Hi, we want a remote-control robot for the web shop: a humanoid that shuffles about, turns, talks, lights up and shoots suction darts, for children of six and up. People buy it off a video, so it has to do what the video shows straight out of the box. Most of our returns are toys that arrived broken or were broken in the first week. So think of parcel drops, a fall off a table (750 mm), and children who pick it up by one arm, hold it fast while it runs, or lean on it. A push of 50 N on the body with the feet held must not break it. Plan for 100,000 a year.

With its arms down it has to fit a carton of 400 x 300 x 200 mm inside, padding included, and weigh under 1 kg with cells. It runs on 6 V from ordinary AA cells (14.5 x 50.5 mm at most). A child mustn't get at them without a tool, and no screw may come loose in the parent's hand. On hard floors I want at least 0.12 m/s at its fastest. It carries six of our refill darts (5 mm stem, 10 mm cup) and fires one every 2 s from the handset. One hand takes our 25 g shield, which has a 7.2 mm square peg 12 mm long. Arms and waist are posed by hand and stay put, shield included. It must pass EN 71-1, EN IEC 62115 and ASTM F963. The 2.4 GHz handset is another team's job.

Production goes to an ordinary toy factory: tool room, assembly and packing lines, spraying and pad printing, ultrasonic welding, moulding presses of all usual sizes. It buys in boards, motors, castings, turned and pressed metal, springs, wire goods, rubber, textiles and packaging.

---

**What can break it**

I take 9 N as the robot's weight. The cases that size it are the 50 N push with the feet held, the whole weight hanging from one arm, a stalled motor and a fall. At 100,000 a year the shells are injection moulded. The shells have to open again, so that a returned robot can be repaired; that rules out welded seams.

**Legs that seem to walk**

A real step puts all the weight on one foot. With feet 68 mm wide on 84 mm centres, each foot's inner edge is 8 mm from the middle, so the body must lean at every step. That takes driven roll axes as well as swinging hips, and a shove in mid-step tips it over. A wheeled base between stiff legs is the simplest answer, but then nothing shuffles.

I put the drive in the feet. Each foot has one motor, two 26 mm wheels at the heel and a free roller 75 mm ahead of them. The legs hang on free hips and swing 8° each way, 2 x 127 x sin 8° = 35 mm of stride. A rocker across the pelvis sends one leg back as the other goes forward. Two motors then give gliding, shuffling and turning.

A foot fixed to its leg would lift its roller by 10 mm at full swing, and on a single ankle pin the body would fall over. So a link runs inside each leg, 15 mm in front of the hip and ankle axes, and makes a parallelogram: sole flat, body upright.

The push decides the sizes here. Each leg takes 25 N at the hip, and the rocker sits 17.5 mm above it: 25 x 127 / 17.5 = 181 N at each rocker end. The acetal rocker, 17 x 4 mm with an 8.16 mm hole, sees 181 x 24 mm over its middle section, about 25 MPa. With the rocker locked, only the links keep the body from tipping over the ankles. A push at hip height loads each link with 50 x 127 / (2 x 15) = 212 N, and one at dart height, 86 mm further up, with 355 N. ABS links would buckle at 130 to 140 N, so they are die-cast in aluminium, with reamed bores: 30 times as stiff, they carry about 3,000 N, where the metal begins to yield.

The 355 N bends the links' shaft 19.3 mm outside its block, with 6,850 N mm. A 4 mm shaft would see about 1,090 MPa, too much even for hardened steel; at 5 mm it is 6,850 / 12.27 = 560 MPa. The hip shaft takes the link's force back, and across it the rocker's 181 N and the push's 25 N, together 410 N: 410 x 19.3 = 7,910 N mm, which would be 1,260 MPa at 4 mm and is 645 MPa at 5 mm. Soft pin wire would still bend, so both shafts are 5 mm boron steel hardened to 32 HRC.

**Foot drive**

A 130-size motor gives about 0.7 N mm at its best point. Four meshes of 10 to 30 teeth make 81:1, and with 0.9 passed per mesh the axle gets 0.7 x 81 x 0.9⁴ = 37 N mm, or 2.8 N of thrust per foot. At 120 rpm the robot glides at 0.16 m/s. The last pinion carries 37 / 7.5 = 5 N, about 16 MPa in acetal teeth. With the wheels held that doubles to 32 MPa; how often the teeth bear it must be worked out, or this gear made of metal. The compound gears run on bought 2 mm steel pins in a nylon case. Greased plastic bores are enough as bearings at these loads.

**Six darts from one pump**

Six spring barrels, each with a latch, would need six cockings by hand and still a motor to pick the latch. Flywheels need a feeder and put spinning parts within a finger's reach. I use one air pump behind a revolving drum of six tubes. On a 23 mm circle the tubes are 11.5 mm apart, so the 10 mm cups clear each other by 1.5 mm. Pump, motor and gears need a case about 60 x 60 mm, which no forearm holds, so the darts leave from the chest.

One motor does everything in one turn. A finger first moves the drum on by 60°, and a sprung plunger holds it there. Then a four-tooth sector draws the piston back 19 mm and lets go. The drum's lugs taper, so the finger finds its way wherever a child has left the drum. The pump moves 196 mm² x 19 mm = 3.7 cm³ of air per shot. The piston's O-ring floats in a long groove and doubles as the inlet valve.

The spring ends at 12.3 N on a 9 mm radius, 111 N mm, or about 125 with friction. The train of 324:1 gives 0.7 x 324 x 0.9⁵ = 134 N mm. The last pinion passes 12.5 N to a main gear 3.3 mm wide, roughly 30 MPa in each shot and more when the drum is held. That is too much for long life in acetal, so this one compound gear is die-cast zinc.

**Arms that give way**

The arm and shield need about 80 N mm at the shoulder: 0.54 N x 80 mm plus 0.25 N x 151 mm. Each shoulder clicks in 10° steps against an acetal leaf 8 x 1.5 mm on a 30 mm span. At about 14 N on a 13 mm radius it holds near 0.18 N m before friction, and between its stops it slips before anything breaks. The waist has a third leaf, and stops at 18° each way. Elbows hold by a squeezed O-ring.

**Shells, wires, cells**

The shells are ABS halves of 1.5 mm wall with a flat seam, drafted about 1° outside and 0.6° on ribs, closed by 2.6 mm tapping screws from behind or from the inner side. Red accents are separate mouldings, so nothing is sprayed.

Four AA cells lie side by side in the back at 15 mm pitch. The door hooks in at the bottom and closes with a necked M2.5 screw that stays in it. Leads run in pairs through hips, neck, left shoulder and elbow; the joints' stops keep them from winding up. Each kind of load has its own plug, so swapped leads do no harm. The board limits the foot motors to 0.45 A and the launcher to 0.43 A, and cuts the launcher if a shot isn't done in 4 s.

**Order of assembly**

Foot gear cases come first, then each foot and leg closed round them. The launcher is built on its own and the chest's front screwed down over it. Legs, speaker and the chest's back go into the open pelvis back, then arms and head. All leads are plugged into the open board before the breast and the belly go on. A repair runs the same way back, but not with a screwdriver alone: a leg comes off only when its pressed hip cap is pulled, a foot opens only when its glued instep trim is prised off, its gear case only when a wheel is pulled, and the launcher's case only when the pressed pin of its finger is drawn.

**Check against the brief**

- Carton: about 353 x 240 x 128 mm with arms down, leaving at least 23 mm a side for padding. Met.
- Mass: I budgeted 775 g; with 1.5 mm walls throughout, cast links and 5 mm shafts I expect nearer 915 g. Under 1 kg by only 85 g, so not shown until it is weighed.
- Speed: 0.16 m/s gliding, against 0.12. Met. Shuffling is half that, because one foot stands while the other drives.
- Six darts: met. One per 2 s: not shown, as a turn takes the full 2 s at rated speed; to be timed with its start, and on worn cells. If it is late, the motor must be faster. The launcher has only 7% of torque in hand.
- 50 N push: the rocker, the links and both shafts hold on paper, forward and backward, up to dart height: 645 MPa against a yield of about 900. At the top of the head the hip shaft would see about 890, so it must get thicker; a sideways push is still to be worked out. The ankle pins' bending is to be worked out and tested, and so is the acetal hip block: where it gives, the shafts bend further in than I reckoned.
- Lifted by one arm: the left forearm, a toy cannon, is the longer one. Held at its tip, the elbow stops take 9 x 119 / 9.6 = 112 N over two pegs, about 10 MPa in the slots. The shoulder's stop takes 9 x 186 / 10 = 167 N on one lug, about 20 MPa. Met on paper, as ABS yields near 40 MPa; the jerk of a quick lift is to be tested.
- Held while running: about 1.2 W in a held motor. Temperatures to be tested.
- Poses with shield: met at the shoulder by calculation, with about 95 N mm against 80 even when the leaf's preload has crept away, and at the waist, whose upright axis no weight turns; the elbow's friction is to be tested.
- Shield and cells: the socket is 7.4 mm at its narrowest and 13 mm deep, so the peg fits, but nothing grips it: with the arm swung back it can slide out. The socket needs crush ribs, then a test. The largest cells fit, at 15 mm pitch in a 55 mm bay; they need a screwdriver, and the screw stays in the door. Met.
- Table fall, parcel drops, dart energy and the three standards: to be tested. I expect about 4 m/s from a dart.
- 100,000 a year: every shell comes out of a two-part mould. Met. Some openings shut steel on steel at only 0.6 to 1°, so the moulds get replaceable inserts at those edges.

One limit the brief doesn't ask about: the soles clear the floor by 1 mm, so carpet will stop it.

design.py (build123d, millimetres) builds the pieces and their assembly, and ends with product, the parts list, where each made piece names the folder of its shop programs. Part 1 of 4:

FILE: design.py
import math
from bisect import bisect
from collections import defaultdict
from functools import cache
from itertools import accumulate

from build123d import *


# Robo Attack, a remote control toy robot that shuffles on driven wheels and blows darts out of its chest.
# It looks along -y; its left arm, the cannon, is at +x. Shield, darts and handset are loose accessories and not drawn.
# Each half shell is built as it lies in its mould: the seam is the plane h = 0, v is up, and u is across
# (head, chest, pelvis) or toward the back (limbs). Outlines are lists of (u, v).


def rect(u0, u1, v0, v1):
    return [(u0, v0), (u1, v0), (u1, v1), (u0, v1)]


def flip(points):
    return [(-p[0], *p[1:]) for p in reversed(points)]


def pair(points):
    return [points, flip(points)]


def both_sides(points):
    return points + flip(points)


def whole(half):
    """A symmetric outline from its half at u > 0."""
    return half + [p for p in flip(half) if p[0]]


# Mouldings
WALL = 1.5
DRAFT = 1
RIB, RIB_DRAFT = 1.4, 0.6
SHUT_OFF = 3.2  # the lean of an edge along which the mould's halves shut on each other
COVE, TIGHT_COVE = 0.7, 0.4  # the radius of inside corners
PLAY = 0.2
TRIM, TRIM_GAP = 1.5, 0.04
PEG_D = 3

# Tapping screws 2.6 x 8 in moulded bosses
SCREW_D, SCREW_L, SCREW_HEAD_D, SCREW_HEAD_H = 2.6, 8, 4.9, 2.16
PILOT_D, CLEAR_D, BOSS_D, WELL_D, TUBE_D = 2.05, 2.8, 5.2, 5.5, 8.1
SCREW_FLOOR, SPIGOT = 2, 1
SHORT_SCREW_L = 6  # for the ring board, whose bosses end under the bezel

# Axes
LEG_X, HIP_Y, HIP_Z, ANKLE_Z = 42, 11, 162, 35
LINK_OFFSET, STRIDE = 15, 8
ARM_X, SHOULDER_Z, ARM_SPLAY, UPPER_ARM_L = 88, 272.5, 5.5, 67
SHOULDER_BACK, SHOULDER_UP, ELBOW_BEND, WAIST_TURN = 30, 150, 90, 18
HEAD_Y, DRUM_Z = -6, 248

WAIST_POSE, RIGHT_SHOULDER_POSE, LEFT_ELBOW_POSE, RIGHT_ELBOW_POSE = 9, 10, 70, 42

# Head: rows of (v, half width, depth in front, depth behind, fullness)
HELMET = [(294.4, 20.5, 20, 18, 2.3), (299, 24, 23.5, 22, 2.3), (307, 24.5, 23.5, 24, 2.4), (319, 26, 26, 27, 2.4), (328, 25.5, 25, 26.5, 2.3), (348.5, 24.8, 24, 25.5, 2.1)]
HELMET_DOME, HELMET_WALL = 17, 1.5
VISOR = whole([(14.5, 305.5), (17.3, 320), (8, 322)])
VISOR_LAP = 2.5
BROW = whole([(0, 322.9), (8, 322.7), (17.8, 320.8), (20.5, 324), (9, 326.4)])
BROW_PLATE = whole([(0, 327.2), (13, 328), (24, 332), (23, 337), (12, 332.5), (0, 331)])
HORN = whole([(0, 329.5), (10, 331.5), (18, 336), (14, 340), (7, 335.5), (0, 333.5)])
HORN_TIP = [(333, 12, 19, 20.5, 3), (337, 14, 21.5, 18, 3), (341, 15, 22.5, 13.5, 3), (346.5, 15.5, 22.5, 10, 2.6)]
FOREHEAD = whole([(0, 331.8), (9, 334), (13.5, 341), (9, 344), (5.5, 341.6), (0, 340.4)])
CROWN_BAND, CROWN_BAND_H = rect(-17, 17, 337, 353), 7.4
CHEEK = [(16.4, 300), (19.2, 303), (22, 322), (18.2, 321), (15.6, 304.5)]
TEMPLE = [(18.4, 305), (30, 309), (30, 333), (24.4, 329.6), (20.8, 321)]
JAW = [(9, 295.5), (20, 295.3), (29, 299), (29, 308), (20, 304.8), (15.5, 300.6)]
MOUTH = whole([(6, 295.5), (3.5, 303.5)])
MOUTH_HOLES = [(0, 299.5, 2.2), (0, 302.2, 1.1), (2.8, 297.6, 1.1), (-2.8, 297.6, 1.1)]
MOUTH_VENTS = [((7, 303.8), (8.6, 299.4)), ((9.6, 303.9), (11, 300.4)), ((12.2, 304), (13.2, 301.4))]
EAR_Z, EAR = 319, [(12.5, 20), (11.5, 27, 1), (8, 28), (7, 30.2, 1)]
KNOB_Z, KNOB_D, KNOB_SEAT, KNOB_TIP, KNOB_WALL = 346.5, 9, 8, 19.5, 1.4
NECK_W, NECK_FRONT, NECK_BACK, NECK_FLANGE, NECK_FOOT = 13, 9, 15, 3, 287.4
HEAD_SCREWS = [(14, 330, 3), (-14, 330, 3), (0, 299.5, 3)]
VISOR_LED_Z, LED_SEAT, LED_D, LED_FLANGE_D, LED_L = 313, 2, 5, 5.8, 8.6

# Chest
CHEST = whole([(20, 222), (58, 236), (63, 251), (63, 284), (57, 292)])
CHEST_TOP, CHEST_FRONT, CHEST_BACK = 292, 42.5, 31
PANEL_FACE = (28, 253, 42), (58, 274, 30), (58, 246, 29)
COLLAR_FACE = (27, 261, 42.5), (58, 279, 29.5), (0, 289, 32.5)
CHEST_BEVELS = [((58, 240, 29), (58, 280, 30), (63, 260, 17)), ((28, 238, 41), (58, 246, 29), (58, 237, 24))]
BACK_BEVELS = [((47, 240, 31), (47, 280, 31), (63, 260, 21))]
WAIST_Z = 205.5
RIBCAGE = [(WAIST_Z + 0.1, 34.5, 32, 2.6), (211, 36, 33.5, 2.6), (224, 46.5, 35, 2.5), (240, 56, 32, 2.4)]  # v, half width, depth, fullness
STERNUM = whole([(13.5, 207), (16, 232)])
RIBCAGE_BARS = [[(19, 223), (22, 225.5), (26, 223), (39, 227.5), (38, 225), (26, 220), (22, 222)], [(18, 216.5), (21, 219), (25, 216.5), (35, 220.5), (34, 218), (25, 213.5), (21, 215.5)]]
BOLT_X, BOLT_Z = 5, (208.5, 218.5)
COLLAR_RIM = whole([(10, 272.5), (17.5, 277.8), (22, 278.2), (25.5, 283.5), (30.5, 291.6)])
COLLAR_SCOOP, COLLAR_SCOOP_R = whole([(12, 278.6), (27, CHEST_TOP + 1)]), 22
COLLAR_RIBS, COLLAR_RING = (-9, 0, 9), 24
POCKET, POCKET_DEEP, POCKET_STUD = [(22.5, 275.5), (32, 271.5), (37, 271.5), (46.5, 281.5), (30.5, 283)], 2.8, (35, 277.5)
BEZEL = [(29.3, 36), (28.6, 44.5, 2.8), (21, 49.3, 3), (15, 49.4)]
WINDOW_R, WINDOW_ARC, STATIONS = (22, 26), 46, 6
DRUM_D = 33
PANEL, PANEL_R = [(56.5, 275.5), (37, 262), (29, 254), (34, 242), (44, 242.6), (55.5, 247)], [2, 12, 9, 9, 12, 2]
PANEL_RIM = 1.2
PANEL_WHEEL, PANEL_PEGS = (42, 253), [(42, 253), (52, 265)]
MOUNT_X, MOUNT_W, MOUNT_TOP, MOUNT_L, GUN_Z, GUN_D, GUN_TIP = 44, 10.5, 304, 23.5, 293.8, 8, 29.5
SHOULDER_RING_D, SHOULDER_RING_X = 39, 67.5

# Inside the chest
CHEST_SCREWS = [(s * u, v, reach) for u, v, reach in ((35, 284.5, 8), (52, 244, 10), (26.5, 213, 4)) for s in (1, -1)]
STUB_D, STUB_END, BEARING_RIB_X = 17, 57.6, 58.1
DETENT_R, DETENT_DEEP, DETENT_W, DETENT_CLICKS, DETENT_LUG_R, DETENT_LUG_W, DETENT_LUG_H = 13, 0.9, 7, 36, (8, 12), 6, 3.8
STRIP_W, STRIP_T, STRIP_SPAN, STRIP_NOSE, STRIP_NOSE_R, STRIP_PRELOAD = 8, 1.5, 30, 2, 0.6, 0.6
WAIST_D, WAIST_FLANGE_D, WAIST_FLANGE_Z, WAIST_LUG = 44, 50, (200.6, 203), (4, 29.5)
WAIST_CLICK, WAIST_TEETH_R, WAIST_STRIP_Z, WAIST_PLAY = 4.5, 22.7, 192.4, 0.3
RING_BOARD_H, RING_SCREW_R, RING_SCREW_ANGLES = 38, 25.2, (0, 180)
LAUNCHER_LUG_H, LAUNCHER_SCREWS = 21, [(20, 277), (-20, 277), (16.5, 217.5)]
BOARD_H, BOARD_U, BOARD_V, BOARD_SCREWS, SWITCH_AT = 20, (16, 45.5), (226, 280), [(21, 231), (21, 275)], (41, 253)
MOTOR_BACKING = rect(-50, -33.5, 220.6, 222)
# Bay for four cells IEC LR6 (AA), 14.5 x 50.5 at most
CELL_D, CELL_L, CELL_PITCH, BAY_Z, BAY_L, BAY_FLOOR, PACK_H = 14.3, 50.3, 15, 249, 55, 29, 46.5
BAY_W = 4 * CELL_PITCH + 0.6
PACK = rect(-35.5, 35.5, 208, 288.5)
PLUS_GUARD, PLUS_GUARD_PROUD = (3.05, 4.05), 0.6
DOOR, DOOR_T, DOOR_SEAT, DOOR_SCREW_Z = rect(-32.2, 32.2, 219.6, 278.4), 1.6, 46, 282.2
DOOR_HOOK_X, DOOR_HOOK_W, DOOR_HOOK_Z, DOOR_HOOK_TOE = 18, 8, 216, 2.2
DOOR_SCREW, DOOR_SCREW_NECK, DOOR_SCREW_HEAD, INSERT = (2.5, 8), (1.8, 5), (5, 2.1), (3.5, 4)  # M2.5; across and long

# Pelvis: rows of (v, half width, depth in front, depth behind, fullness)
PELVIS = [(150.5, 21, 20.5, 16, 3.2), (157, 25, 26, 24, 3.2), (168, 29, 29.5, 32, 3.2), (181, 33, 33, 35, 3), (196, 36, 34.5, 35, 2.8), (WAIST_Z - 0.1, 35, 32.5, 33, 2.6)]
BOLSTER = [(151.4, 14, 25.5, 20, 3), (160, 17, 32, 26, 3), (174, 23, 39, 27.5, 3), (188, 28, 44, 25, 2.8), (197, 28, 42.5, 20, 2.6), (203, 27, 36.5, 12, 2.5)]
BELLY, BELLY_H = whole([(11.5, 194.5), (17, 204.5)]), 36
BELLY_PEGS, GROIN_PEGS = [(8, 199.5), (-8, 199.5)], [(6, 163), (-6, 163)]
GROIN = whole([(9, 154), (15, 159.5), (14, 165), (8, 168.5)])
BELT = whole([(16, 170), (19.5, 175.5)])
STRUT = (10.5, 190.5), (7, 179.5)
BELLY_FRAME, HOSE_BAR, HOSE_SOCKET = 1.8, rect(-15, 15, 178.6, 180.8), [(13, 177.5), (19.5, 179), (21.5, 184.5), (16, 183)]
HOSE, HOSE_D, HOSE_RIBS = ((26.5, 201.5, 25.2), (20.5, 190.5, 30.4), (14.5, 180, 31.2)), 5.4, 6
# Inside the pelvis
PELVIS_SCREWS = [(s * u, v, reach) for u, v, reach in ((31.5, 195, 3), (12, 171.8, 10)) for s in (1, -1)]
HIP_WALL_X, HIP_ROOF_Z, THIGH_ROOM = 19.7, 188, 17
HIP_SHAFT_D, LINK_SHAFT_D, HIP_BLOCK_D, HIP_BLOCK_X, LEG_PLAY = 5, 5, 8.4, 22.7, 0.1
ROCKER_Z, ROCKER_X, ROCKER_W, ROCKER_T, ROCKER_BALL, ROCKER_POST, ROCKER_WEB = 179.5, 24, 17, 4, 8, 8, 3.6
SPEAKER_Z, SPEAKER_SEAT, SPEAKER_D = 186, 31, 28

# Leg: rows of (v, front, back, height of the outer half, height of the inner half, fullness)
THIGH_TOP, THIGH_SIDE, THIGH_INNER = 186, 14.2, 19
THIGH = [(108, -12, 30, 18, 18.5, 3), (128, -13.5, 32, 18, 19, 3), (146, -12.5, 33, 15, 17.5, 3.2), (162, -12.5, 34.5, 12.4, 17.5, 3.6), (175, -8.5, 30.5, 10, 17.5, 3.6), (183, -0.5, 22.5, 4.2, 17.5, 3.6), (THIGH_TOP - 0.5, 6, 16, 3, 17.5, 3.6)]
OUTER_MUSCLE = [(105, -6, 23, 18.4, 2.4), (122, -10, 26, 21.5, 2.4), (133, -8, 24, 19.5, 2.4), (148, 0, 18, 12, 2.4)]
INNER_MUSCLE = [(105, -6, 23, 18.8, 2.4), (122, -9, 26, 23.5, 2.4), (135, -9.5, 27, 26, 2.4), (146, -4, 23, 18.5, 2.4)]
QUAD = [(-5, 107), (-14.6, 107), (-16.6, 124), (-15.8, 135), (-14.3, 138), (-14.3, 154), (-9, 166), (-5, 166)]
HIP_CHEEK = [(-7, 152), (29, 152), (32, 166), (25, 178), (16, 185), (6, 185), (-4, 178.5), (-10, 166)]
THIGH_BOX = [(6, 131), (26, 131), (26, 147), (6, 147)]
KNEE = [(80, [(-16, 0), (-15.7, 14), (-7, 20), (21, 20), (31, 13), (31.3, 0)]), (110, [(-16.6, 0), (-16.3, 17), (-8, 22), (22, 22), (33, 14), (33.3, 0)])]
KNEE_BANDS = [((109, 112.6), (0.7, 0.5)), ((111.3, 113), (1.3, 1.1))]  # from v to v, and how far each end stands out
KNEE_PANEL, KNEE_PANEL_H = rect(-17, -13, 80.3, 108.2), (12.5, 15.2)
SHIN_BLOCKS = [(rect(-14, -8, 50.5, 60), 19.2), (rect(-12.6, -7, 68, 72.5), 18.8)]
SHIN = [(27, [(-17.5, 0), (-17.2, 13), (-9, 19), (22, 19), (31, 13), (31.3, 0)]), (60, [(-17.5, 0), (-17.2, 14), (-9, 20.5), (22, 20.5), (31, 13), (31.3, 0)]), (84, [(-14.5, 0), (-14.2, 12), (-6, 18.8), (20, 18.8), (30, 12), (30.3, 0)])]
SHIN_RINGS = [(77.5, 4, -19.2, 0, 22), (64.5, 2.4, -19.6, 8, 22.8)]  # v, half height, front, back, side
CALVES = [(96, 8, 8, 37, 23), (77, 9, 6, 36, 22.3)]
KNEE_DISC, KNEE_DISC_D, KNEE_DISC_H = (3, 92), 17, 25
GUARD_HEAD, GUARD_W, GUARD_TIP, GUARD_PEGS = (93.5, 108), 13.5, 51.5, (100, 86)
HIP_CAP_D, HIP_CAP_L = 21, 8
LEG_SCREWS = [(-12.5, SHIN_RINGS[0][0], -1), (19, 56, 3), (16, 120, 3), (17, 144, 0)]
SHIN_END = [(-22, 29), (HIP_Y - 6, 27.2), (HIP_Y + 6, 27.2), (36, 35)]  # cut back for the swing inside the foot
LINK_HUB, ANKLE_PIN_D, ANKLE_PIN_L, ANKLE_HUB_H = 16.6, 3, 50, 19.6
LEG_WIRE, LEG_WIRE_D = (1.3, 176), 6  # passes a two-pole JST ZH plug, 4.5 x 3.4

# Foot
SOLE_Z, FOOT_TOP, FOOT_RIM_Z = 1, 43, 4.5
HEEL = [(-3, [(-29, 0), (-28.6, 20), (-16, 31.5), (35, 31.5), (44.5, 24), (45, 0)]), (FOOT_TOP, [(-25.5, 0), (-25.1, 18), (-14, 28.5), (32, 28.5), (39.5, 22), (40, 0)])]
TOE = [(-75.3, -5), (-8, -5), (-8, 30.5), (-29, 30.5), (-60, 27), (-73.5, 22)]
TOE_FACETS = [((-42, 3, 31.2), (-8, 3, 31.8), (-8, 30, 29.2)), ((-42, 3, 31.2), (-75, 3, 20.5), (-72, 21, 18.5)), ((-29, 30.5, 24), (-62, 26.5, 14.5), (-42, 22.5, 28.5))]
FOOT_RIM = [(-77.5, 0), (-76, 20), (-44, 34), (-18, 34), (-8, 33), (36, 34), (47, 25.5), (47.5, 0)]
ANKLE_DISC_D, ANKLE_DISC_H = 15, 31
FOOT_MOUTH, FOOT_COLLAR = (-21, 35, 21.2), (1.6, 1.2)
TOE_BAND, TOE_GROOVE = rect(-80, -62, 4, 30), rect(-80, -60, 13.6, 14.6)
INSTEP_SIDE = [(-13, 4.8), (-13.6, 34), (-62, 34), (-62, 21.5), (-42, 21.5), (-48, 4.8)]
INSTEP_PLAN = [(-60, -12.5), (-60, 12.5), (-41, 24.5), (-41, -24.5)]
INSTEP_RIBS, INSTEP_RIDGE, INSTEP_PEGS = [(-39, 13), (-50, 11)], ((-18, 25), (-59, 11.6)), (-33, -55)
FOOT_SCREWS = [(-67.1, 9.6, 2), (-43, 21, 6), (34.2, 24.5, 3)]
# Inside the foot
WHEEL_D, WHEEL_W, WHEEL_X, AXLE_Y = 26, 7, 23, 19
ROLLER_D, ROLLER_W, ROLLER_Y = 14, 10, -56
HEEL_TIE_W = 8

# Shoulder pods, about the shoulder's axis
POD_FLOOR = -23.5
BOX, BOX_H = [(-31, -22), (-28, POD_FLOOR), (28, POD_FLOOR), (30, 6), (25, 11.5), (-22, 11.5), (-31, 6.5)], 18.3
BOX_HATCH = [(29, -20.6, 5.2, 16.4), (31.6, -20.5, 5.1, 16.3), (33.8, -17.2, 1.8, 12.6)]  # how far forward, from v to v, h
BOX_PLATE, BOX_STUDS = (-15.6, 0.2), (-4.5, -11)
TWIN_GUN, UPPER_GUN_V, LOWER_GUN_V = [(-13, 4), (28.4, 4), (33, 30), (27, 39), (-13, 39)], 31, 17.5
UPPER_GUN = [(8.6, -6), (8.6, 14), (9.6, 15), (9.6, 24, 3), (7.5, 28.6), (7.4, 30.6), (6.2, 30.9), (6.1, 33.6), (4.8, 33.9), (4.6, 37.5, 1)]
LOWER_GUN = [(5.6, 0), (5.6, 28, 0.8), (4.3, 28.3), (4.1, 32, 1)]
GUN_RIBS, GUN_HEAD = range(-9, 24, 6), (-20, UPPER_GUN_V)
DOME_AT = (-5, 1)
DOME = [(POD_FLOOR, -24, 19.5, 16.3, 3.2), (-14, -31, 22.8, 18.4, 2.8), (0, -33.5, 24, 19, 2.6), (29, -33, 23.5, 18.7, 2.4)]
DOME_STUDS, DOME_HEX, DOME_HEX_H = (188, 150, 102, 60), 13, 25
DOME_SEAMS = [(125, (-2, 0, 2)), (213, (-1, 1))]  # angle, and the places of the beads beside that line
BOX_SCREWS = [(-10.5, -13.2, 3), (20, -14, 3), (25.4, 27.5, 0), (-3, 18.5, 0), (*GUN_HEAD, 0)]
DOME_SCREWS = [(-20, -2, 3), (13, 12, 2)]
POD_NECK_D, DOG_W, DOG_R, DOG_H, TENON = 26, 4, 3.3, 2.4, (10, 9, 2.6)
PLUG_WINDOW = rect(2.85, 6.45, -2.4, 2.4)  # passes a two-pole PicoBlade plug

# Upper arm, about the shoulder's axis
UPPER_ARM = [(-58, -11, 13, 10.5, 3), (-48, -13, 15, 13, 3), (-35, -15, 18, 15, 3), (POD_FLOOR - 0.3, -14, 18, 15, 3)]
BICEPS = [(-54.5, -14.5, -2, 8.5, 2.6), (-46, -18, 2, 11.5, 2.6), (-35, -20, 3, 12.5, 2.6), (POD_FLOOR - 0.5, -17, 1, 11, 2.6)]
CHEEK_D, CHEEK_H, TONGUE_D, TONGUE_H = 29, 12.8, 27, 5.8
PIVOT_D, ELBOW_STOP_R, ELBOW_STOP_D, ELBOW_SCREW, FRICTION_RING = 8.4, 9.6, 3.6, 3.8, (8.5, 2.5)

# Forearms, about the elbow's axis, hanging down
FOREARM = [(-66, -14, 14, 13.5, 3), (-52, -16, 16, 15, 3), (-34, -17.5, 17, 16, 3), (-22, -17, 17, 15, 3), (-15.3, -13, 13, 12.5, 3)]
FOREARM_PADS = [[(-43, -17, -5, 6.5, 2.4), (-36, -21, -2, 11.5, 2.4), (-28, -21.5, -2, 12, 2.4), (-20, -17.5, -5, 6.5, 2.4)], [(-61, -16, -5, 9, 2.6), (-52, -19, -2, 11, 2.6), (-41, -18, -4, 9, 2.6)]]
WRIST_BAND = (-69, -60)
FIST, FIST_H, SOCKET_V, SOCKET = [(-12.5, -63), (-16, -84), (-14, -95), (-7, -99), (13, -97), (15, -80), (11.5, -63)], 14.5, -84, 7.5
FOREARM_FIN = [(12, -48), (29, -30), (29, -14), (12, -22)]
FOREARM_SCREWS = [(-9, -24, 2), (22, -24.5, -1), (0, -56, 3), (5, -91, 2)]
BORE_U, MUZZLE_V, LENS_D, LENS_L = 3, -108, 15, 11
LENS_RIB, LED_RIB = 3.55, 11
CANNON = [(-11, -92), (17, -92), (21, -60), (21, -18), (12, -15.3), (-10, -15.3), (-15.5, -22), (-16, -40)]
CANNON_H, CANNON_DRUM, CANNON_DRUM_D = 10.6, (13, -32), 32
MUZZLE = [(13.4, 80), (13.4, 99, 0.6), (12.3, 99.5), (12.3, 103, 0.6), (11, 103.5), (10.5, -MUZZLE_V, 1)]
SCOPE_U, SCOPE = -22, [(6.8, 33, 1), (6.8, 42, 0.6), (5.4, 43), (5.4, 55), (6.7, 55.3), (6.7, 58), (5.6, 58.3), (5.6, 60), (7.4, 62), (7.4, 70, 1)]
SIGHT_U, SIGHT = -14.8, [(4.6, 62), (4.6, 93), (5.4, 93.5), (5.4, 98, 0.5), (4.2, 98.5), (4.2, 101, 0.6)]
CANNON_SCREWS = [(13, -32, 4), (9, -82, 2), (-6, -24, 2)]

# Gears, module 0.5, on 2 mm pins
MODULE, PINION_TEETH, WHEEL_TEETH, MAIN_TEETH, SHIFT, BACKLASH = 0.5, 10, 30, 40, 0.3, 0.1
GEAR_W, WHEEL_FACE, GEAR_L, GEAR_STEP, GEAR_END = 2.5, 2.2, 6, 3, 0.3
METAL_GEAR_FACE, METAL_GEAR_WEB = 2.4, (3.3, 5.8, 1.3)  # the web: from radius to radius, and how thick
PIN_D, PIN_L, LONG_PIN_L, SPACER_D, PIN_BOSS_D, PIN_BOSS_FLOOR = 2, 14, 20, 3.9, 4.6, 0.7
FOOT_GEARS, LAUNCHER_GEARS = 3, 4
STAGE = MODULE * (PINION_TEETH + WHEEL_TEETH) / 2
STACK, CASE_FLOOR, CASE_WALL = 12.6, 2, 1.5
# Motor of size 130
MOTOR_D, MOTOR_FLATS, MOTOR_L, MOTOR_CAP, MOTOR_TABS, MOTOR_SHAFT_L, MOTOR_BOSS_D, MOTOR_BOSS_H = 20.1, 15.1, 25, 5, 3, 9, 6.1, 1.6
MOTOR_TAB_U, MOTOR_CUP = 6.6, 12
MOTOR_RATED, MESH_PASSES = 0.7, 0.9  # N mm at its best efficiency; the share of it that one mesh passes

# Foot gearbox, about its axle
GEARBOX_X, GEARBOX_R, GEARBOX_LUGS, GEARBOX_PEG_H = 3, 10, (18.2, -56), 17
AXLE_L, RIM_D, TREADS = 2 * WHEEL_X + WHEEL_W, 22, 24

# Launcher
BORE_Z, BORE_D, CYLINDER_D, CYLINDER_Y = 263, 15.8, 19, (-34.6, -8)
TUBE_CIRCLE, DART_TUBE, DART_PLAY, DART_STOP_D, DRUM_POSE = 23, (8, 5), 0.1, 2.8, 45
DRUM_FACE, DRUM_BACK, TUBE_TIP, DRUM_FLANGE_D, DRUM_FLANGE_H, LUG_R, LUG_END, LUG_ARC, LUG_LAND = 49, 41.3, 53.5, 36.6, (46, 47.8), (15.35, 18), 36.9, 16, 0.6
FIRING_ANGLE, NOZZLE, SEAL_LIP, SEAL_LEAN, SEAL_SQUEEZE, PORT_LAND, PORT_LAND_R = 105, (5, 3, 3.6), 0.6, 30, 0.4, 0.8, (2.6, 3.8)
DRUM_PIN, DRUM_PIN_H = (3, 12), 34.2
PLUNGER_D, PLUNGER_L, PLUNGER_SPIGOT, PLUNGER_R, PLUNGER_ANGLE, PLUNGER_DIP, PLUNGER_FLOOR = 3, 6, 1.2, 7.2, 255, 0.6, 29.9
PISTON_L, PISTON_D, PISTON_BORE, PISTON_STROKE, PISTON_RING, PISTON_FIN = 34, 11.6, 8.6, 20, (12.5, 2), (8.6, 2, 8)
PISTON_GROOVE, PISTON_GROOVE_D, PISTON_INLET_W = (1.2, 4), 11, 3
GUIDE_FLANGE, GUIDE_NECK, GUIDE_PEG = (11, 1.5), 4, (6, 24)
SECTOR_MODULE, SECTOR_TEETH, SECTOR_KEPT, SECTOR_W, SECTOR_POSE = 1, 18, 4, 4, 225
RACK_DROP, RACK_FIRST = 6.5, -3.7
SECTOR = (1.5, BORE_Z - RACK_DROP - SECTOR_MODULE * SECTOR_TEETH / 2)
TRAIN_ANGLES, INDEX_ANGLE, SECTOR_PIN_L, INDEX_PIN_FLOOR = (215, -120, -50, 35, -20), 161.5, 25, -4.1
MAIN_W, SQUARE, JOURNAL_D, JOURNAL_L, SQUARE_L, INDEX_PIN_HEAD = 3.3, 4.4, 6.4, 2.5, 6.7, (5.4, 0.7)
FINGER_R, FINGER_W, FINGER_H, FINGER_POSE = 19.4, 3, (1.8, 5.6), 235
CAM_R, CAM_FLAT, CAM_END, CYCLE_SWITCH_H = 5.5, 3.6, -7.8, -9.4
LAUNCHER = [(-36.4, 234), (-29, 214), (18, 214), (25, 224), (25, 274.4), (-36.4, 274.4)]
LAUNCHER_H, LAUNCHER_STEP_H, LAUNCHER_STEP_Z = 11.5, 8.1, 236.5
LAUNCHER_CASE_SCREWS = [(-24, 222.5, 0), (19.5, 240.5, 0), (5, 278, 0)]
MAIN_SPRING, PLUNGER_SPRING = (8, 0.7, 20, 73), (2.8, 0.3, 9, 8)  # outside, wire, coils, free length

# Boards, switches and contacts
BOARD_T, BOARD_CUT, RING_BOARD_T, RING_BOARD_R, RING_EAR_R, BOARD_HOLE = 1.6, 10, 1.2, (22.6, 27), 3.8, 2.8
RING_WIRES = 17
RING_RELIEF_AT, RING_RELIEF_ANGLES, RING_RELIEF_R = 20.8, (140, 320), 3
PLUGS = {"cells": (12, 4), "left foot": (3.5, 10.7), "right foot": (3.5, 16.4), "launcher": (3.5, 22.2), "speaker": (3.5, 30.2), "ring": (3.1, 36.9), "visor": (11.3, 49.8), "cannon": (15.7, 49.8)}
SLIDE_SWITCH, SLIDE_LEVER, SLIDE_TRAVEL, SLIDE_PINS = (12.7, 6.9, 8), (4, 3, 4), 4, (-4.7, 0, 4.7)
MICRO, MICRO_BELOW, MICRO_PITCH, MICRO_PLUNGER, MICRO_TABS = (12.8, 6.5, 5.8), 1.5, 6.5, -1.5, (-5.08, 0, 5.08)
MICRO_HINGE, MICRO_LEVER, MICRO_LIFT, MICRO_PRESSED = (-5.4, 5.3), (10.8, 0.3, 3.2), 12.5, (4, 6)
CONTACT_T, CONTACT_TOP, CONTACT_BAR, CONTACT_PAD, CONTACT_LEG, CONTACT_LEG_U, CONTACT_FOOT, CONTACT_BARB = 0.3, 44.2, 2.4, 5.6, 1.5, 5.4, 24.5, 0.45
CONTACT_SPRING = 5, 0.5, 3, 6.6

# Wiring. Each kind of load has a plug of its own; only the two feet, and the two single LEDs, share one.
WIRE_D, CELL_WIRE_D = 0.9, 1.2
PIN_PITCH = {"PH": 2, "ZH": 1.5, "PicoBlade": 1.25}  # JST PH, JST ZH and Molex PicoBlade
PLUG_KINDS = {"cells": ("PH", 2), "left foot": ("ZH", 2), "right foot": ("ZH", 2), "launcher": ("PicoBlade", 4), "speaker": ("PicoBlade", 3), "ring": ("ZH", 3), "visor": ("PicoBlade", 2), "cannon": ("PicoBlade", 2)}  # series, poles
# The corners of each lead's way, in the frame of the link that it runs in; a pair of lists where its two wires part
WAYS = {
    "cells": [(30, 229.5, -8), (33.5, 221.5, -9), (32, 221.5, -22.5), (32, 232, -23.5), (32, 262, -23)],
    "cells ends": ([(28, 270, -22.5)], [(32, 280.5, -23), (10, 280.5, -24), (-10, 280, -24)]),
    "left foot": [(19.5, 237.5, -6.5), (16, 224, -5), (13, 211, -6)],
    "left foot waist": [(4, 200, -7), (13, 190, -1.3), (13, 177.5, -1.3)],
    "right foot": [(19.5, 243.5, -3), (16.5, 223.5, -1.5), (11.5, 211, -0.5)],
    "right foot waist": [(2, 203, 3), (-13, 191, -1.3), (-13, 177.5, -1.3)],
    "leg": [(*LEG_WIRE, -9), (3, 165, -9), (2, 150, -8), (1.5, 70, -7), (5, 45, -6)],
    "foot": [(5, 29, -8), (-10, 25, -20)],
    "foot ends": ([(-12.5, 22, -25.5), (-12.5, 16, -26)], [(-22, 24, -23), (-29.5, 22, -25), (-29.5, 16, -26)]),
    "launcher": [(20, 248, -3), (27, 255, -1), (26.5, 270, -3), (14, 280, -14.5), (-18, 279, -15), (-30, 252, -10)],
    "launcher ends": ([(-36, 240.5, -19.5), (-35, 231, -19)], [(-36, 240, -2), (-35, 231, -1.5)]),
    "cycle switch": [(19.5, 254.5, -9), (14.5, 248.5, -8.5), (14, 248.5, -25), (5, 248.5, -23)],
    "cycle switch ends": ([(-1, 251.5, -22)], [(-1.5, 250.5, -19.5)]),
    "speaker": [(20.5, 257, -4), (22.5, 248.5, 3), (22, 225, 3), (14, 208.5, 4.5)],
    "speaker waist": [(-3.5, 203, -8), (-8, 189, -12), (-9, 186, -20)],
    "speaker ends": ([], []),
    "ring": [(19.1, 264.5, -6), (23, 263, 12), (23.5, 255.5, 28)],
    "ring ends": ([], []),
    "visor": [(27.5, 276.5, -3), (15, 280.5, 1), (8, 284, -1), (8.5, 305, -3), (8, 313, -8.5), (0, 313, -6.5)],
    "visor ends": ([], []),
    "cannon": [(31.5, 276.5, -9), (34, 272, 7), (42, 264, 6)],
    "cannon arm": [(-2.5, -4, -40), (-2, -4, -15.5), (-2, 8, -7), (-14, 6, 0), (-12, -9, 2), (-2, -17, 0), (-3, -32, 0), (3, -48, 0)],
    "cannon forearm": [(-11, 11, 0), (-7, 6, 0), (-8.5, -2, 0), (0, -14, 0), (3, -24, 0), (2, -70, 0), (2.5, -84, 0)],
    "cannon ends": ([], []),
}


# A point (u, v, h) beside each inside corner that is rounded
CHEST_CORNERS = [
    *both_sides([(35, 256, 31), (44, 292, 13), (47, 232, 16), (63, 265, 19)]),  # where pack, humps, ribcage and shoulder rings leave the back
    *both_sides([(30, 249, 29), (30, 221, 38), (30, 277, 38), (17, 278, 45)]), (0, 220, 45),  # the bay
    *[(u + across, BAY_Z + along, BAY_FLOOR) for u in (-CELL_PITCH, 0, CELL_PITCH) for across, along in ((1, 0), (-1, 0), (0, 24), (0, -24))],  # the ribs between the cells
    *both_sides([(50, 269, 28), (48, 241, 28), (54, 255, 24), (54, 252, 24), (52, 286, 26)]), (19, 229, 27), (21, 272, 27), (-39, 220, 15),  # ribs and bosses
    *both_sides([(56, 286, 19), (56, 284, 19), (59, 255, 18), (59, 253, 18)]),  # the detent strips' seats
]
WAIST_CORNERS = [(0, 202.6, 22), *both_sides([(18, 206, 12)])]
PELVIS_CORNERS = both_sides([(27, 190, 25), (21, 203, 27), (32, 204, 12)])
PELVIS_FRONT_CORNERS = [*both_sides([(22, 175, 25), (36, 187, 24), (27, 187, 23), (22, 187, 8), (10, 170, 28)]), (0, 203, 34), (0, 193, 34)]
PELVIS_BACK_CORNERS = [*both_sides([(13, 167, 29), (17, 203, 25), (14, 203, 25)]), (0, 203, 32), (-10, 178, 35)]
LEG_CORNERS = [(28, 113, 12), (7, 111, 20), (8, 160, 15), (8, 33, 18), (-1, 89, 22)]
LEG_OUTER_CORNERS = [(16, 147, 15), (16, 133, 20), (24, 138, 20), (8, 138, 20), (16, 56, 19), (3, 82, 18)]
FOOT_CORNERS = [(9, 41, 27), (-7, 33, 28), (8, 33, 28), (-71, 7, 20), (-36, 11, 29), (-58, 5, 24), (-43, 17, 27), (31, 27, 28), (32, 13, 29)]
CUFF_CORNERS = [(0, -68, 15), (8, -62, 15)]
FOREARM_CORNERS = [(-5, -3, 4), (-6, -89, 12), (-6, -79, 11), (-7, -88, 12), (-7, -80, 12), (-3, -84, 12), (-12, -27, 12), (2, -94, 13)]


# ---------------------------------------------------------------- forms


def slope(degrees):
    return math.tan(math.radians(degrees))


def polar(radius, degrees, about=(0, 0)):
    return about[0] + radius * math.cos(math.radians(degrees)), about[1] + radius * math.sin(math.radians(degrees))


def strip(a, b, wide):
    """The outline of a bar from a to b."""
    across = (Vector(b) - Vector(a)).normalized().cross(Vector(0, 0, wide / 2))
    return [(p[0] + s * across.X, p[1] + s * across.Y) for p, s in ((a, 1), (b, 1), (b, -1), (a, -1))]


def inset(points, by):
    """An outline with its edges moved inward, all alike or each by its own amount."""
    count = len(points)
    by = by if isinstance(by, list) else [by] * count
    hand = math.copysign(1, sum(a[0] * b[1] - b[0] * a[1] for a, b in zip(points, points[1:] + points[:1])))
    inward = [Vector(a[1] - b[1], b[0] - a[0]).normalized() * hand for a, b in zip(points, points[1:] + points[:1])]
    out = []
    for k, p in enumerate(points):
        m, n = inward[k - 1], inward[k]
        det = m.X * n.Y - m.Y * n.X
        move = n * by[k] if abs(det) < 1e-6 else Vector(by[k - 1] * n.Y - by[k] * m.Y, by[k] * m.X - by[k - 1] * n.X) / det
        out.append((p[0] + move.X, p[1] + move.Y))
    return out


def outline(points, r=0):
    """A closed wire through points, its corners rounded by r, one radius or a list."""
    points = [Vector(p) for p in points]
    corners = []
    for k, (p, radius) in enumerate(zip(points, r if isinstance(r, list) else [r] * len(points))):
        back, on = points[k - 1] - p, points[(k + 1) % len(points)] - p
        half = math.radians(back.get_angle(on)) / 2
        if not radius or half > 1.56:
            corners.append([p])
            continue
        run = min(radius / math.tan(half), 0.48 * back.length, 0.48 * on.length)
        back, on = back.normalized(), on.normalized()
        corners.append([p + back * run, p + (back + on).normalized() * run * math.tan(half) * (1 / math.sin(half) - 1), p + on * run])
    edges = []
    for corner, after in zip(corners, corners[1:] + corners[:1]):
        edges += [Edge.make_three_point_arc(*corner)] if len(corner) > 1 else []
        edges.append(Edge.make_line(corner[-1], after[0]))
    return Wire(edges)


def facet(a, b=None, c=None):
    """The plane through three points (u, v, h), or the level one at a height."""
    if b is None:
        return a if isinstance(a, Plane) else Plane.XY.offset(a)
    normal = (Vector(b) - Vector(a)).cross(Vector(c) - Vector(a))
    return Plane(a, z_dir=normal * math.copysign(1, normal.Z))


def facets(*points):
    return [facet(*points), facet(*flip(list(points)))]


def height(plane, u, v):
    n, o = plane.z_dir, plane.origin
    return o.Z - (n.X * (u - o.X) + n.Y * (v - o.Y)) / n.Z


def lofted(wires, ruled=True):
    """A loft whose flat faces are true planes."""
    solid = Solid.make_loft(wires, ruled)
    flat = [f for f in solid.faces() if f.geom_type == GeomType.BSPLINE and f.is_planar]
    return Solid(Shell([Face(f.outer_wire()) if f in flat else f for f in solid.faces()])) if flat else solid


def prism(points, h0, h1, r=0, draft=0):
    """An outline at h0, drawn up to h1; it narrows by the draft."""
    lean = (h1 - h0) * slope(draft)
    if not draft:
        return Solid.extrude(Face(outline([(*p, h0) for p in points], r)), (0, 0, h1 - h0))
    return lofted([outline([(*p, h0) for p in points], r), outline([(*p, h1) for p in inset(points, lean)], r and max(r - lean, 0.2))])


def sliced(solid, tops, edge, base, sharp):
    for top in tops:
        solid = solid.split(top, Keep.BOTTOM)
    if edge:
        solid = solid.fillet(edge, [e for e in solid.edges() if (max if sharp else min)((e @ 0).Z, (e @ 1).Z) > base + 0.01])
    return solid


def block(points, *tops, edge=0, t=0):
    """A faceted form on the seam: an outline, drafted and sliced by planes, all edges rounded. t: how far inside its skin."""
    base, tops = -1 if t > 0 else 0, [facet(p).offset(-t) for p in tops]
    solid = prism(inset(points, t + base * slope(DRAFT)), base, max(min(height(p, *q) for q in points) for p in tops) + 25, 0, DRAFT)
    return sliced(solid, tops, edge and max(edge - t, 0.5), base, True)


def pad(points, top, r=0, edge=0, base=0, draft=DRAFT):
    """A detail with this outline at its level or slanted top, drafted down to its base."""
    plane = facet(top)
    high = max(height(plane, *p) for p in points)
    slanted = plane.z_dir.Z < 0.99999
    lean = (high - base) * slope(draft)
    solid = prism(inset(points, -lean), base, high + slanted, r and r + lean, draft)
    return sliced(solid, [plane] * slanted, edge, base, False)


def pit(points, floor, r=0, draft=DRAFT, depth=25):
    """The steel for a recess with this outline at its level or slanted floor."""
    plane = facet(floor)
    low = min(height(plane, *p) for p in points)
    slanted = plane.z_dir.Z < 0.99999
    solid = prism(points, low - slanted, low + depth, r, -draft)
    return solid.split(plane, Keep.TOP) if slanted else solid


def turned(profile, r=0, arc=360):
    """A profile of (radius, length) revolved about z."""
    return Solid.revolve(Face(outline([(p[0], 0, p[1]) for p in profile], r)), arc, Axis.Z)


def lathe_profile(profile, t):
    """A profile of (radius, length[, corner radius]) closed on its axis and moved t inside its skin."""
    points = [p[:2] for p in profile]
    points = [(0, points[0][1])] * bool(points[0][0]) + points + [(0, points[-1][1])] * bool(points[-1][0])
    radii = [0] * bool(profile[0][0]) + [max(p[2] - t, 0.3) if len(p) > 2 else 0 for p in profile] + [0] * bool(profile[-1][0])
    return [(max(p[0], 0) if 0 < k < len(points) - 1 else 0, p[1]) for k, p in enumerate(inset(points, [t] * (len(points) - 1) + [0]))], radii


def stud(at, *profile, t=0):
    """A round detail along the pull, from its foot up: (radius, h[, corner radius]); it is drafted on down to the seam."""
    foot = (profile[0][0] + (profile[0][1] + 3 * (t > 0)) * slope(DRAFT), -3 * (t > 0))
    return turned(*lathe_profile([foot, *profile], t)).rotate(Axis.Z, 37).moved(Pos(*at))


def barrel(at, angle, *profile, t=0):
    """Half of a round form whose axis lies in the seam, from at along angle: (radius, length[, corner radius]). Its ends are slightly coned, for draft."""
    way = math.copysign(slope(2), profile[-1][1] - profile[0][1])
    profile = [(0, profile[0][1] - way * profile[0][0]), *profile, (0, profile[-1][1] + way * profile[-1][0])]
    along = Vector(*polar(1, angle))
    side = Vector(0, 0, -1) if t > 0 else Vector(0, 0, 1).cross(along)
    return turned(*lathe_profile(profile, t), 360 if t > 0 else 180).moved(Location(Plane((*at, 0), side, along)))


def rod(at, d, h0, h1, draft=0):
    """A cylinder along the pull, d across at h0; it narrows toward h1 by the draft."""
    plane = Plane((*at, h0), (0.8, 0.6, 0), (0, 0, math.copysign(1, h1 - h0)))
    if not draft:
        return Solid.make_cylinder(d / 2, abs(h1 - h0), plane)
    return Solid.make_cone(d / 2, d / 2 - abs(h1 - h0) * slope(draft), abs(h1 - h0), plane)


def bore(at, angle, d, length):
    """A round notch in the seam, from at along angle."""
    return Solid.make_cylinder(d / 2, length, Plane((*at, 0), (0, 0, -1), (*polar(1, angle), 0)))


def section(v, u0, u1, high, n, base, tilt):
    """Half of a sculpted section at v: u0 to u1 wide, high above the seam; n is 2 for an ellipse and 6 for nearly square."""
    half, rise = (u1 - u0) / 2, high - base
    lean = min(slope(1.5) * rise, 0.5 * half)
    fine = []
    for k in range(201):
        c, s = math.cos(k * math.pi / 200), math.sin(k * math.pi / 200) ** (2 / n) if 0 < k < 200 else 0
        fine.append(Vector(u0 + half + (half - lean * s) * math.copysign(abs(c) ** (2 / n), c), v + tilt * rise * s, base + rise * s))
    run = [0, *accumulate((b - a).length for a, b in zip(fine, fine[1:]))]
    spots = [(bisect(run, s := run[-1] * k / 12) - 1, s) for k in range(1, 12)]
    points = [fine[0], *(fine[i] + (fine[i + 1] - fine[i]) * ((s - run[i]) / (run[i + 1] - run[i])) for i, s in spots), fine[-1]]
    ways = [Vector(-lean, way * tilt * rise, way * rise).normalized() * (run[-1] / 12) for way in (1, -1)]
    return Wire([Edge.make_spline(points, ways, parameters=list(range(13)), scale=False), Edge.make_line(fine[-1], fine[0])])

def even(rows, count):
    """Rows at even steps, on curves that pass through the given ones and never overshoot them."""
    steps = [math.hypot(b[0] - a[0], max(abs(q - p) for p, q in zip(a[1:4], b[1:4]))) for a, b in zip(rows, rows[1:])]
    rates = [[(q - p) / s for p, q in zip(a, b)] for a, b, s in zip(rows, rows[1:], steps)]
    slopes = [rates[0], *([2 * p * q / (p + q) if p * q > 0 else 0 for p, q in zip(a, b)] for a, b in zip(rates, rates[1:])), rates[-1]]
    out = []
    for i in range(count):
        s, k = i * sum(steps) / (count - 1), 0
        while k < len(steps) - 1 and s > steps[k]:
            s, k = s - steps[k], k + 1
        f, h = s / steps[k], steps[k]
        out.append([(1 + 2 * f) * (1 - f) ** 2 * a + f * (1 - f) ** 2 * h * p + f * f * (3 - 2 * f) * b + f * f * (f - 1) * h * q for a, b, p, q in zip(rows[k], rows[k + 1], slopes[k], slopes[k + 1])])
    return out


def body(rows, t=0, low=0, top=0):
    """A smooth form on the seam, lofted upward through rows (v, u0, u1, h, n). low, top: the depth of a domed end, 0 for a flat one, None for an open one."""
    near = [(rows[max(k - 1, 0)], rows[min(k + 1, len(rows) - 1)]) for k in range(len(rows))]
    rows = [[r[0], *(r[i] + t * min(math.hypot(1, (b[i] - a[i]) / (b[0] - a[0])), 1.6) * (1 if i == 1 else -1) for i in (1, 2, 3)), r[4]] for r, (a, b) in zip(rows, near)]
    for way, depth in ((1, low), (-1, top)):
        (v, u0, u1, high, n), *rest = rows[::way]
        v += way * (-(t > 0) if depth is None else t)
        mid, half = (u0 + u1) / 2, (u1 - u0) / 2
        cap = [[v + way * (depth - t) * (1 - math.sqrt(1 - f * f)), mid - half * f, mid + half * f, high * f, n] for f in (0.15, 0.3, 0.5, 0.7, 0.85, 0.95, 1)] if depth else [[v, u0, u1, high, n]]
        rows = (cap + rest)[::way]
    rows = even(rows, min(len(rows) + 4, 16))
    tilts = [slope(DRAFT), *[0] * (len(rows) - 2), -slope(DRAFT)]
    return lofted([section(*r, -1 if t > 0 else 0, tilt) for r, tilt in zip(rows, tilts)], ruled=False)


def tower(levels, r, t=0, low=0, top=0):
    """A form on the seam with straight flanks, through levels (v, [(u, h), ...]) whose corners are rounded by r. low, top: None for an open end."""
    wires, base = [], -1 if t > 0 else 0
    for k, (v, points) in enumerate(levels):
        way = 1 if k == 0 else -1 if k == len(levels) - 1 else 0
        v += way * (-(t > 0) if (low if way > 0 else top) is None else t)
        points = inset([(points[0][0], base), *points[1:-1], (points[-1][0], base)], [t] * (len(points) - 1) + [0])
        wires.append(outline([(u, v + way * h * slope(RIB_DRAFT), h) for u, h in points], [0, *[max(r - t, 0.5)] * (len(points) - 2), 0]))
    return lofted(wires)


def fused(*solids):
    return solids[0].fuse(*solids[1:]) if len(solids) > 1 else solids[0]


def common(solid, *others):
    """What a solid shares with others that don't touch each other."""
    return list(solid.intersect(Compound(list(others))).solids())


def relief(form, *outlines, r=0):
    """Panels that follow a form's surface, for a form that stands off the skin by their thickness."""
    high = form.bounding_box(optimal=False).max.Z + 1
    return common(form, *[prism(inset(o, -0.4), -1, high, r, DRAFT) for o in outlines])


def engraving(form, *outlines, r=0):
    """Recesses that follow a form's surface, for a form that lies under the skin by their depth."""
    high = form.bounding_box(optimal=False).max.Z + 4
    return list(Compound([prism(o, 1, high, r) for o in outlines]).cut(form).solids())


def rounded_off(room, floor):
    """What lies above a floor of a room, with a rounded corner between that floor and the walls."""
    room = room.split(floor, Keep.TOP)
    rim = [e for e in room.edges() if (e @ 0.5).Z > -0.9 and all(abs(floor.to_local_coords(e @ k).Z) < 0.001 for k in (0, 0.5, 1))]
    return room.fillet(COVE, rim)


def rib(points, end=0, high=50):
    """An inside wall with this outline at its free end; it thickens toward the shell."""
    return prism(points, end, high, 0, -RIB_DRAFT)


def notch(points, high, r=0):
    """An opening in the seam."""
    return prism(points, -1, high, r, RIB_DRAFT)


def cored(at, d, *levels, draft=RIB_DRAFT):
    """A hole along the pull, through four rising levels: a straight seat between the middle two, and drafted outward from it."""
    low, foot, top, high = levels
    r, lean = d / 2, slope(draft)
    profile = [(0, low), (r + (foot - low) * lean, low), (r, foot), (r, top), (r + (high - top) * lean, high), (0, high)]
    return turned(list(dict.fromkeys(profile))).rotate(Axis.Z, 37).moved(Pos(*at))


def pin_seat(at, d, mouth, floor, play=0.06):
    """A blind hole that centres a pin on its last 3 mm."""
    return cored(at, d + play, mouth, floor - 2.8, floor, floor, draft=DRAFT)


def pin_slot(at, d, mouth, floor, play=0.06, slide=0.4):
    """The seat of the second of two pins, slotted along the line between them."""
    (u, v), long, wide = at, (d + slide) / 2, (d + play) / 2
    return prism(rect(u - long, u + long, v - wide, v + wide), floor, mouth, d / 2, DRAFT)


def lead_in(at, mouth, d=PIN_D):
    return rod(at, d + 1, mouth - 0.1, mouth + 0.5, 45)


def pilot(at, mouth, floor):
    return rod(at, PILOT_D + 0.08, mouth, floor, RIB_DRAFT)


def screw_boss(at, end=0, high=50):
    return rod(at, BOSS_D, end, high, -RIB_DRAFT).cut(pilot(at, end - 1, min(high + 1, end + 19)))


def screw_tube(at, reach=0, high=50):
    return rod(at, TUBE_D, -reach - SPIGOT, high, -RIB_DRAFT)


def screw_well(at, reach=0, high=50):
    """The counterbore, the clearance hole and the recess that centres the other half's boss."""
    floor, rim, clear, seat = SCREW_FLOOR - reach, WELL_D / 2, CLEAR_D / 2, BOSS_D / 2 + 0.1
    return turned([(0, -reach - 2), (seat, -reach - 2), (seat, -reach), (clear, -reach), (clear, floor), (rim, floor), (rim + (high - floor) * slope(RIB_DRAFT), high), (0, high)]).rotate(Axis.Z, 37).moved(Pos(*at))


def fastening(screws, heads):
    """Ribs and holes for screws (u, v, how far the joint lies inside the half without the heads)."""
    if heads:
        return [screw_tube(s[:2], s[2]) for s in screws], [screw_well(s[:2], s[2]) for s in screws]
    return [screw_boss(s[:2], s[2]) for s in screws], []


# ---------------------------------------------------------------- steps of a BuildPart


def join(*solids):
    add(list(solids), clean=False)


def cut(*solids):
    if solids:
        add(list(solids), clean=False, mode=Mode.SUBTRACT)


def hollow(room, *ribs):
    """Shells the piece, leaving its ribs and bosses; some of them reach over the seam."""
    cut(*(room.cut(*ribs) if ribs else room).solids())
    over = [r.split(Plane.XY, Keep.BOTTOM) for r in ribs if r.bounding_box().min.Z < -0.01]
    if over:
        join(*over)


def cove(piece, points, r=COVE):
    """Rounds the sharp inside corner nearest to each point, as far as it runs on without a kink."""
    solid, sides = piece.part.solid(), defaultdict(list)
    for face in solid.faces():
        for edge in face.edges():
            sides[edge].append((face, edge))
    boxes = [(e, *box.min, *box.max) for e in sides if len(sides[e]) == 2 for box in [e.bounding_box(optimal=False)]]

    @cache
    def is_hollow(edge):
        (a, along), (b, _) = sides[edge]
        return edge.length > 0.05 and a.normal_at(edge @ 0.5).cross(b.normal_at(edge @ 0.5)).dot(along % 0.5) < -0.3

    def near(u, v, h, by):
        return ShapeList(e for e, u0, v0, h0, u1, v1, h1 in boxes if u0 - by < u < u1 + by and v0 - by < v < v1 + by and h0 - by < h < h1 + by and is_hollow(e))

    picked = list(dict.fromkeys(near(*p, 3).sort_by_distance(p)[0] for p in points))
    for edge in picked:
        for end, way in ((edge @ k, edge % k) for k in (0, 1)):
            picked += [e for e in near(*end, 0.01) if e not in picked and any((e @ k - end).length < 0.01 and abs(way.dot(e % k)) > 0.9 for k in (0, 1))]
    add(solid.fillet(r, picked), clean=False, mode=Mode.REPLACE)


def other_hand(piece, about=Plane.XY):
    with BuildPart() as twin:
        add(piece.mirror(about), clean=False)
    return twin.part


# ---------------------------------------------------------------- head


@cache
def helmet_dome(front, t=0):
    return body([(v, -w, w, ahead if front else behind, n) for v, w, ahead, behind, n in HELMET], t, top=HELMET_DOME)


def helmet_form(front, t=0):
    neck = tower([(v, whole([(NECK_W, 0), (NECK_W - 0.3, NECK_FRONT if front else NECK_BACK)])) for v in (NECK_FOOT, 300)], 3, t, low=None)
    ears = [barrel((0, EAR_Z), a, (EAR[0][0] + 0.5, 12), *EAR[1:], t=t) for a in (0, 180)]
    crest = body([(338, -6.5, 6.5, 9 if front else 21, 3), (345, -6.2, 6.2, 9 if front else 17, 3), (353, -6, 6, 9 if front else 14, 3)], t, top=6)
    horn = body([(v, a, b, h if front else 0.6 * h, n) for v, a, b, h, n in HORN_TIP], t, top=4)
    form = fused(helmet_dome(front, t), neck, crest, horn, horn.mirror(Plane.YZ), *ears)
    return form.cut(rod((0, KNOB_Z), KNOB_D + 0.1 + 2 * t, KNOB_SEAT - t, 30, -DRAFT)) if front else form


def helmet_flange(front):
    return pad(rect(-NECK_W - NECK_FLANGE, NECK_W + NECK_FLANGE, NECK_FOOT + 0.6, NECK_FOOT + 2.2), (NECK_FRONT if front else NECK_BACK) + NECK_FLANGE, draft=RIB_DRAFT)


def ear_bars():
    return [pad(o, 13, edge=1.2) for o in pair(rect(22, 27.6, EAR_Z - 1.6, EAR_Z + 1.6))] + [pad(o, 4, edge=1) for o in pair([(20, 326), (27.6, 326), (26, 333), (20, 335)])]


def helmet_plates(front):
    """What runs on across the seam: the band over the crown, the temples and the jaw."""
    band = common(helmet_dome(front, -0.9), prism(CROWN_BAND, -1, CROWN_BAND_H, 0, DRAFT))
    return band + relief(helmet_dome(front, -0.9), *pair(TEMPLE), r=1) + relief(helmet_dome(front, -2.1), *pair(JAW if front else JAW[1:5]), r=1.5)


def make_helmet_front():
    with BuildPart() as helmet:
        join(helmet_form(True), helmet_flange(True), *ear_bars())
        join(*helmet_plates(True))
        join(*relief(helmet_dome(True, -1.1), BROW_PLATE, MOUTH, r=1))
        join(*relief(helmet_dome(True, -1.3), FOREHEAD, r=2))
        join(*relief(helmet_dome(True, -1.7), *pair(CHEEK), r=1.2))
        join(*relief(helmet_dome(True, -2.1), BROW, r=0.8))
        join(*relief(helmet_dome(True, -2.4), HORN, r=2))
        cut(*engraving(helmet_dome(True, 0.6), *[o for a, b in MOUTH_VENTS for o in pair(strip(a, b, 1.1))]))
        chin = rib(rect(-2.3, 2.3, HELMET[0][0] + 0.6, HEAD_SCREWS[2][1] - 1.5), 5)
        hollow(helmet_form(True, HELMET_WALL), *fastening(HEAD_SCREWS, False)[0], chin)
        cut(prism(VISOR, 8, 35, 1.5), *[rod(m[:2], m[2], 23.4, 35) for m in MOUTH_HOLES])
    return helmet.part


def make_helmet_back():
    tubes, wells = fastening(HEAD_SCREWS, True)
    led = (0, VISOR_LED_Z)
    with BuildPart() as helmet:
        join(helmet_form(False), helmet_flange(False), *ear_bars())
        join(*helmet_plates(False))
        join(*relief(helmet_dome(False, -1.1), whole([(19, 296), (22, 303), (8, 308)]), r=1.5))
        holder = rod(led, LED_FLANGE_D + 2.8, 0, 40, -RIB_DRAFT).cut(rod(led, 4.2, -1, 41, RIB_DRAFT), rod(led, LED_FLANGE_D + 0.1, -1, LED_SEAT), notch(rect(0, 6, VISOR_LED_Z - 1.5, VISOR_LED_Z + 1.5), 16))
        hollow(helmet_form(False, HELMET_WALL), *tubes, holder)
        cut(*wells)
    return other_hand(helmet.part)


def make_visor():
    with BuildPart() as visor:
        join(*common(helmet_dome(True, HELMET_WALL + TRIM_GAP), prism(inset(VISOR, [-VISOR_LAP] * 5 + [-VISOR_LAP / 2]), 5, 35, 2)))
        join(*common(helmet_dome(True, 0.7), prism(inset(VISOR, 0.15), 6, 35, 1.5)))
        cut(helmet_dome(True, HELMET_WALL + 1.2))
    return visor.part


def make_crown_knob():
    r, long = KNOB_D / 2, KNOB_TIP - KNOB_SEAT
    with BuildPart() as knob:
        join(turned([(0, 0), (r, 0), (r - 0.15, long), (0, long)], [0, 0, 4, 0]))
        cut(turned([(0, 0), (r - KNOB_WALL, 0), (r - KNOB_WALL - 0.15, long - KNOB_WALL), (0, long - KNOB_WALL)], [0, 0, 2.6, 0]))
    return knob.part


# ---------------------------------------------------------------- chest


def splayed(*solids):
    """Features drawn on a level left shoulder axis, tilted with that axis, and their like on the right."""
    left = [s.rotate(Axis((ARM_X, SHOULDER_Z, 0), (0, 0, 1)), ARM_SPLAY) for s in solids]
    return left + [s.mirror(Plane.YZ) for s in left]


@cache
def chest_block(front, t=0):
    if front:
        planes = [*facets(*PANEL_FACE), *facets(*COLLAR_FACE), facet((0, 285, 30), (9, 285, 30), (0, CHEST_TOP, 19))]
        return block(CHEST, CHEST_FRONT, *planes, *[p for b in CHEST_BEVELS for p in facets(*b)], edge=2.4, t=t)
    return block(CHEST, CHEST_BACK, facet((0, 287, CHEST_BACK), (9, 287, CHEST_BACK), (0, CHEST_TOP, 25)), *[p for b in BACK_BEVELS for p in facets(*b)], edge=2.4, t=t)


@cache
def ribcage(t=0):
    return body([(v, -w, w, h, n) for v, w, h, n in RIBCAGE], t)


def bay(t=0):
    return pit(inset(rect(-BAY_W / 2, BAY_W / 2, BAY_Z - BAY_L / 2, BAY_Z + BAY_L / 2), -t), BAY_FLOOR - t, draft=RIB_DRAFT)


def chest_form(front, t=0):
    rings = splayed(barrel((0, SHOULDER_Z), 0, (SHOULDER_RING_D / 2, 52), (SHOULDER_RING_D / 2, SHOULDER_RING_X - 0.7, 2.5), t=t))
    waist = barrel((0, 0), 90, (WAIST_D / 2, WAIST_FLANGE_Z[0] + 0.9 - 14 * (t > 0)), (WAIST_D / 2, 212), t=t)
    parts = [chest_block(front, t), ribcage(t), waist, *rings]
    if front:
        guns = [stud((s * MOUNT_X, GUN_Z), (GUN_D / 2, GUN_TIP - 2.5, 0.8), (2.6, GUN_TIP - 2.3), (2.4, GUN_TIP, 1.8), t=t) for s in (1, -1) if not t]
        sternum = block(STERNUM, facet((0, 207, 34.5), (9, 207, 34.5), (0, 232, 39.5)), edge=1.2, t=t)
        form = fused(*parts, stud((0, DRUM_Z), *BEZEL, t=t), sternum, *guns)
        pockets = [pit(inset(o, 1.6 - 1.2 * t), p.offset(-POCKET_DEEP - t), 1 + t, 22, 16) for o, p in zip(pair(POCKET), facets(*COLLAR_FACE))]
        return form.cut(*pockets)
    humps = [block(o, 13, facet((0, MOUNT_TOP, 3), (9, MOUNT_TOP, 3), (0, 294, 13)), edge=2.2, t=t) for o in pair([(MOUNT_X - MOUNT_W, 286), (MOUNT_X + MOUNT_W, 286), (MOUNT_X + MOUNT_W - 2, MOUNT_TOP), (MOUNT_X - MOUNT_W + 2, MOUNT_TOP)])]
    return fused(*parts, block(PACK, PACK_H, edge=2.2, t=t), *humps).cut(bay(t))


def chest_notches(front):
    neck = (NECK_FRONT - HEAD_Y if front else NECK_BACK + HEAD_Y) + PLAY
    wide = NECK_W + PLAY + NECK_FRONT * slope(SHUT_OFF)
    return [prism(rect(-wide, wide, 288, 297), -1, neck, 0, SHUT_OFF), *splayed(bore((55, SHOULDER_Z), 0, STUB_D + 2 * PLAY, 15))]


def chest_rims(front):
    """The ring under the helmet, the flange that turns in the pelvis, and the pad that rides on the pelvis."""
    ring = body([(v, -COLLAR_RING + k, COLLAR_RING - k, (26.5 if front else 15) - k, 2.3) for v, k in ((287.5, 0), (292.5, 0.5), (294.1, 1.6))])
    low, high = WAIST_FLANGE_Z
    flange = barrel((0, 0), 90, (WAIST_FLANGE_D / 2, low + 0.4), (WAIST_FLANGE_D / 2, high - 0.5), (WAIST_D / 2 - 1, high - 0.3))
    return [ring, flange, pad(rect(-9, 9, WAIST_Z - 0.35, WAIST_Z + 1.2), WAIST_FLANGE_D / 2 + 2, base=15, draft=RIB_DRAFT)]


def waist_teeth():
    """An apron under the back of the waist's flange, whose notches click on a detent strip in the pelvis."""
    count = math.ceil(WAIST_TURN / WAIST_CLICK)
    teeth = [polar(WAIST_TEETH_R - DETENT_DEEP * (k % 2 == 0), 90 + k * WAIST_CLICK / 2) for k in range(-2 * count - 1, 2 * count + 2)]
    side = teeth[0][0] + 0.2
    return prism([(side, 15), *teeth, (-side, 15)], -WAIST_FLANGE_Z[0] - 1, -WAIST_STRIP_Z).rotate(Axis.X, 90)
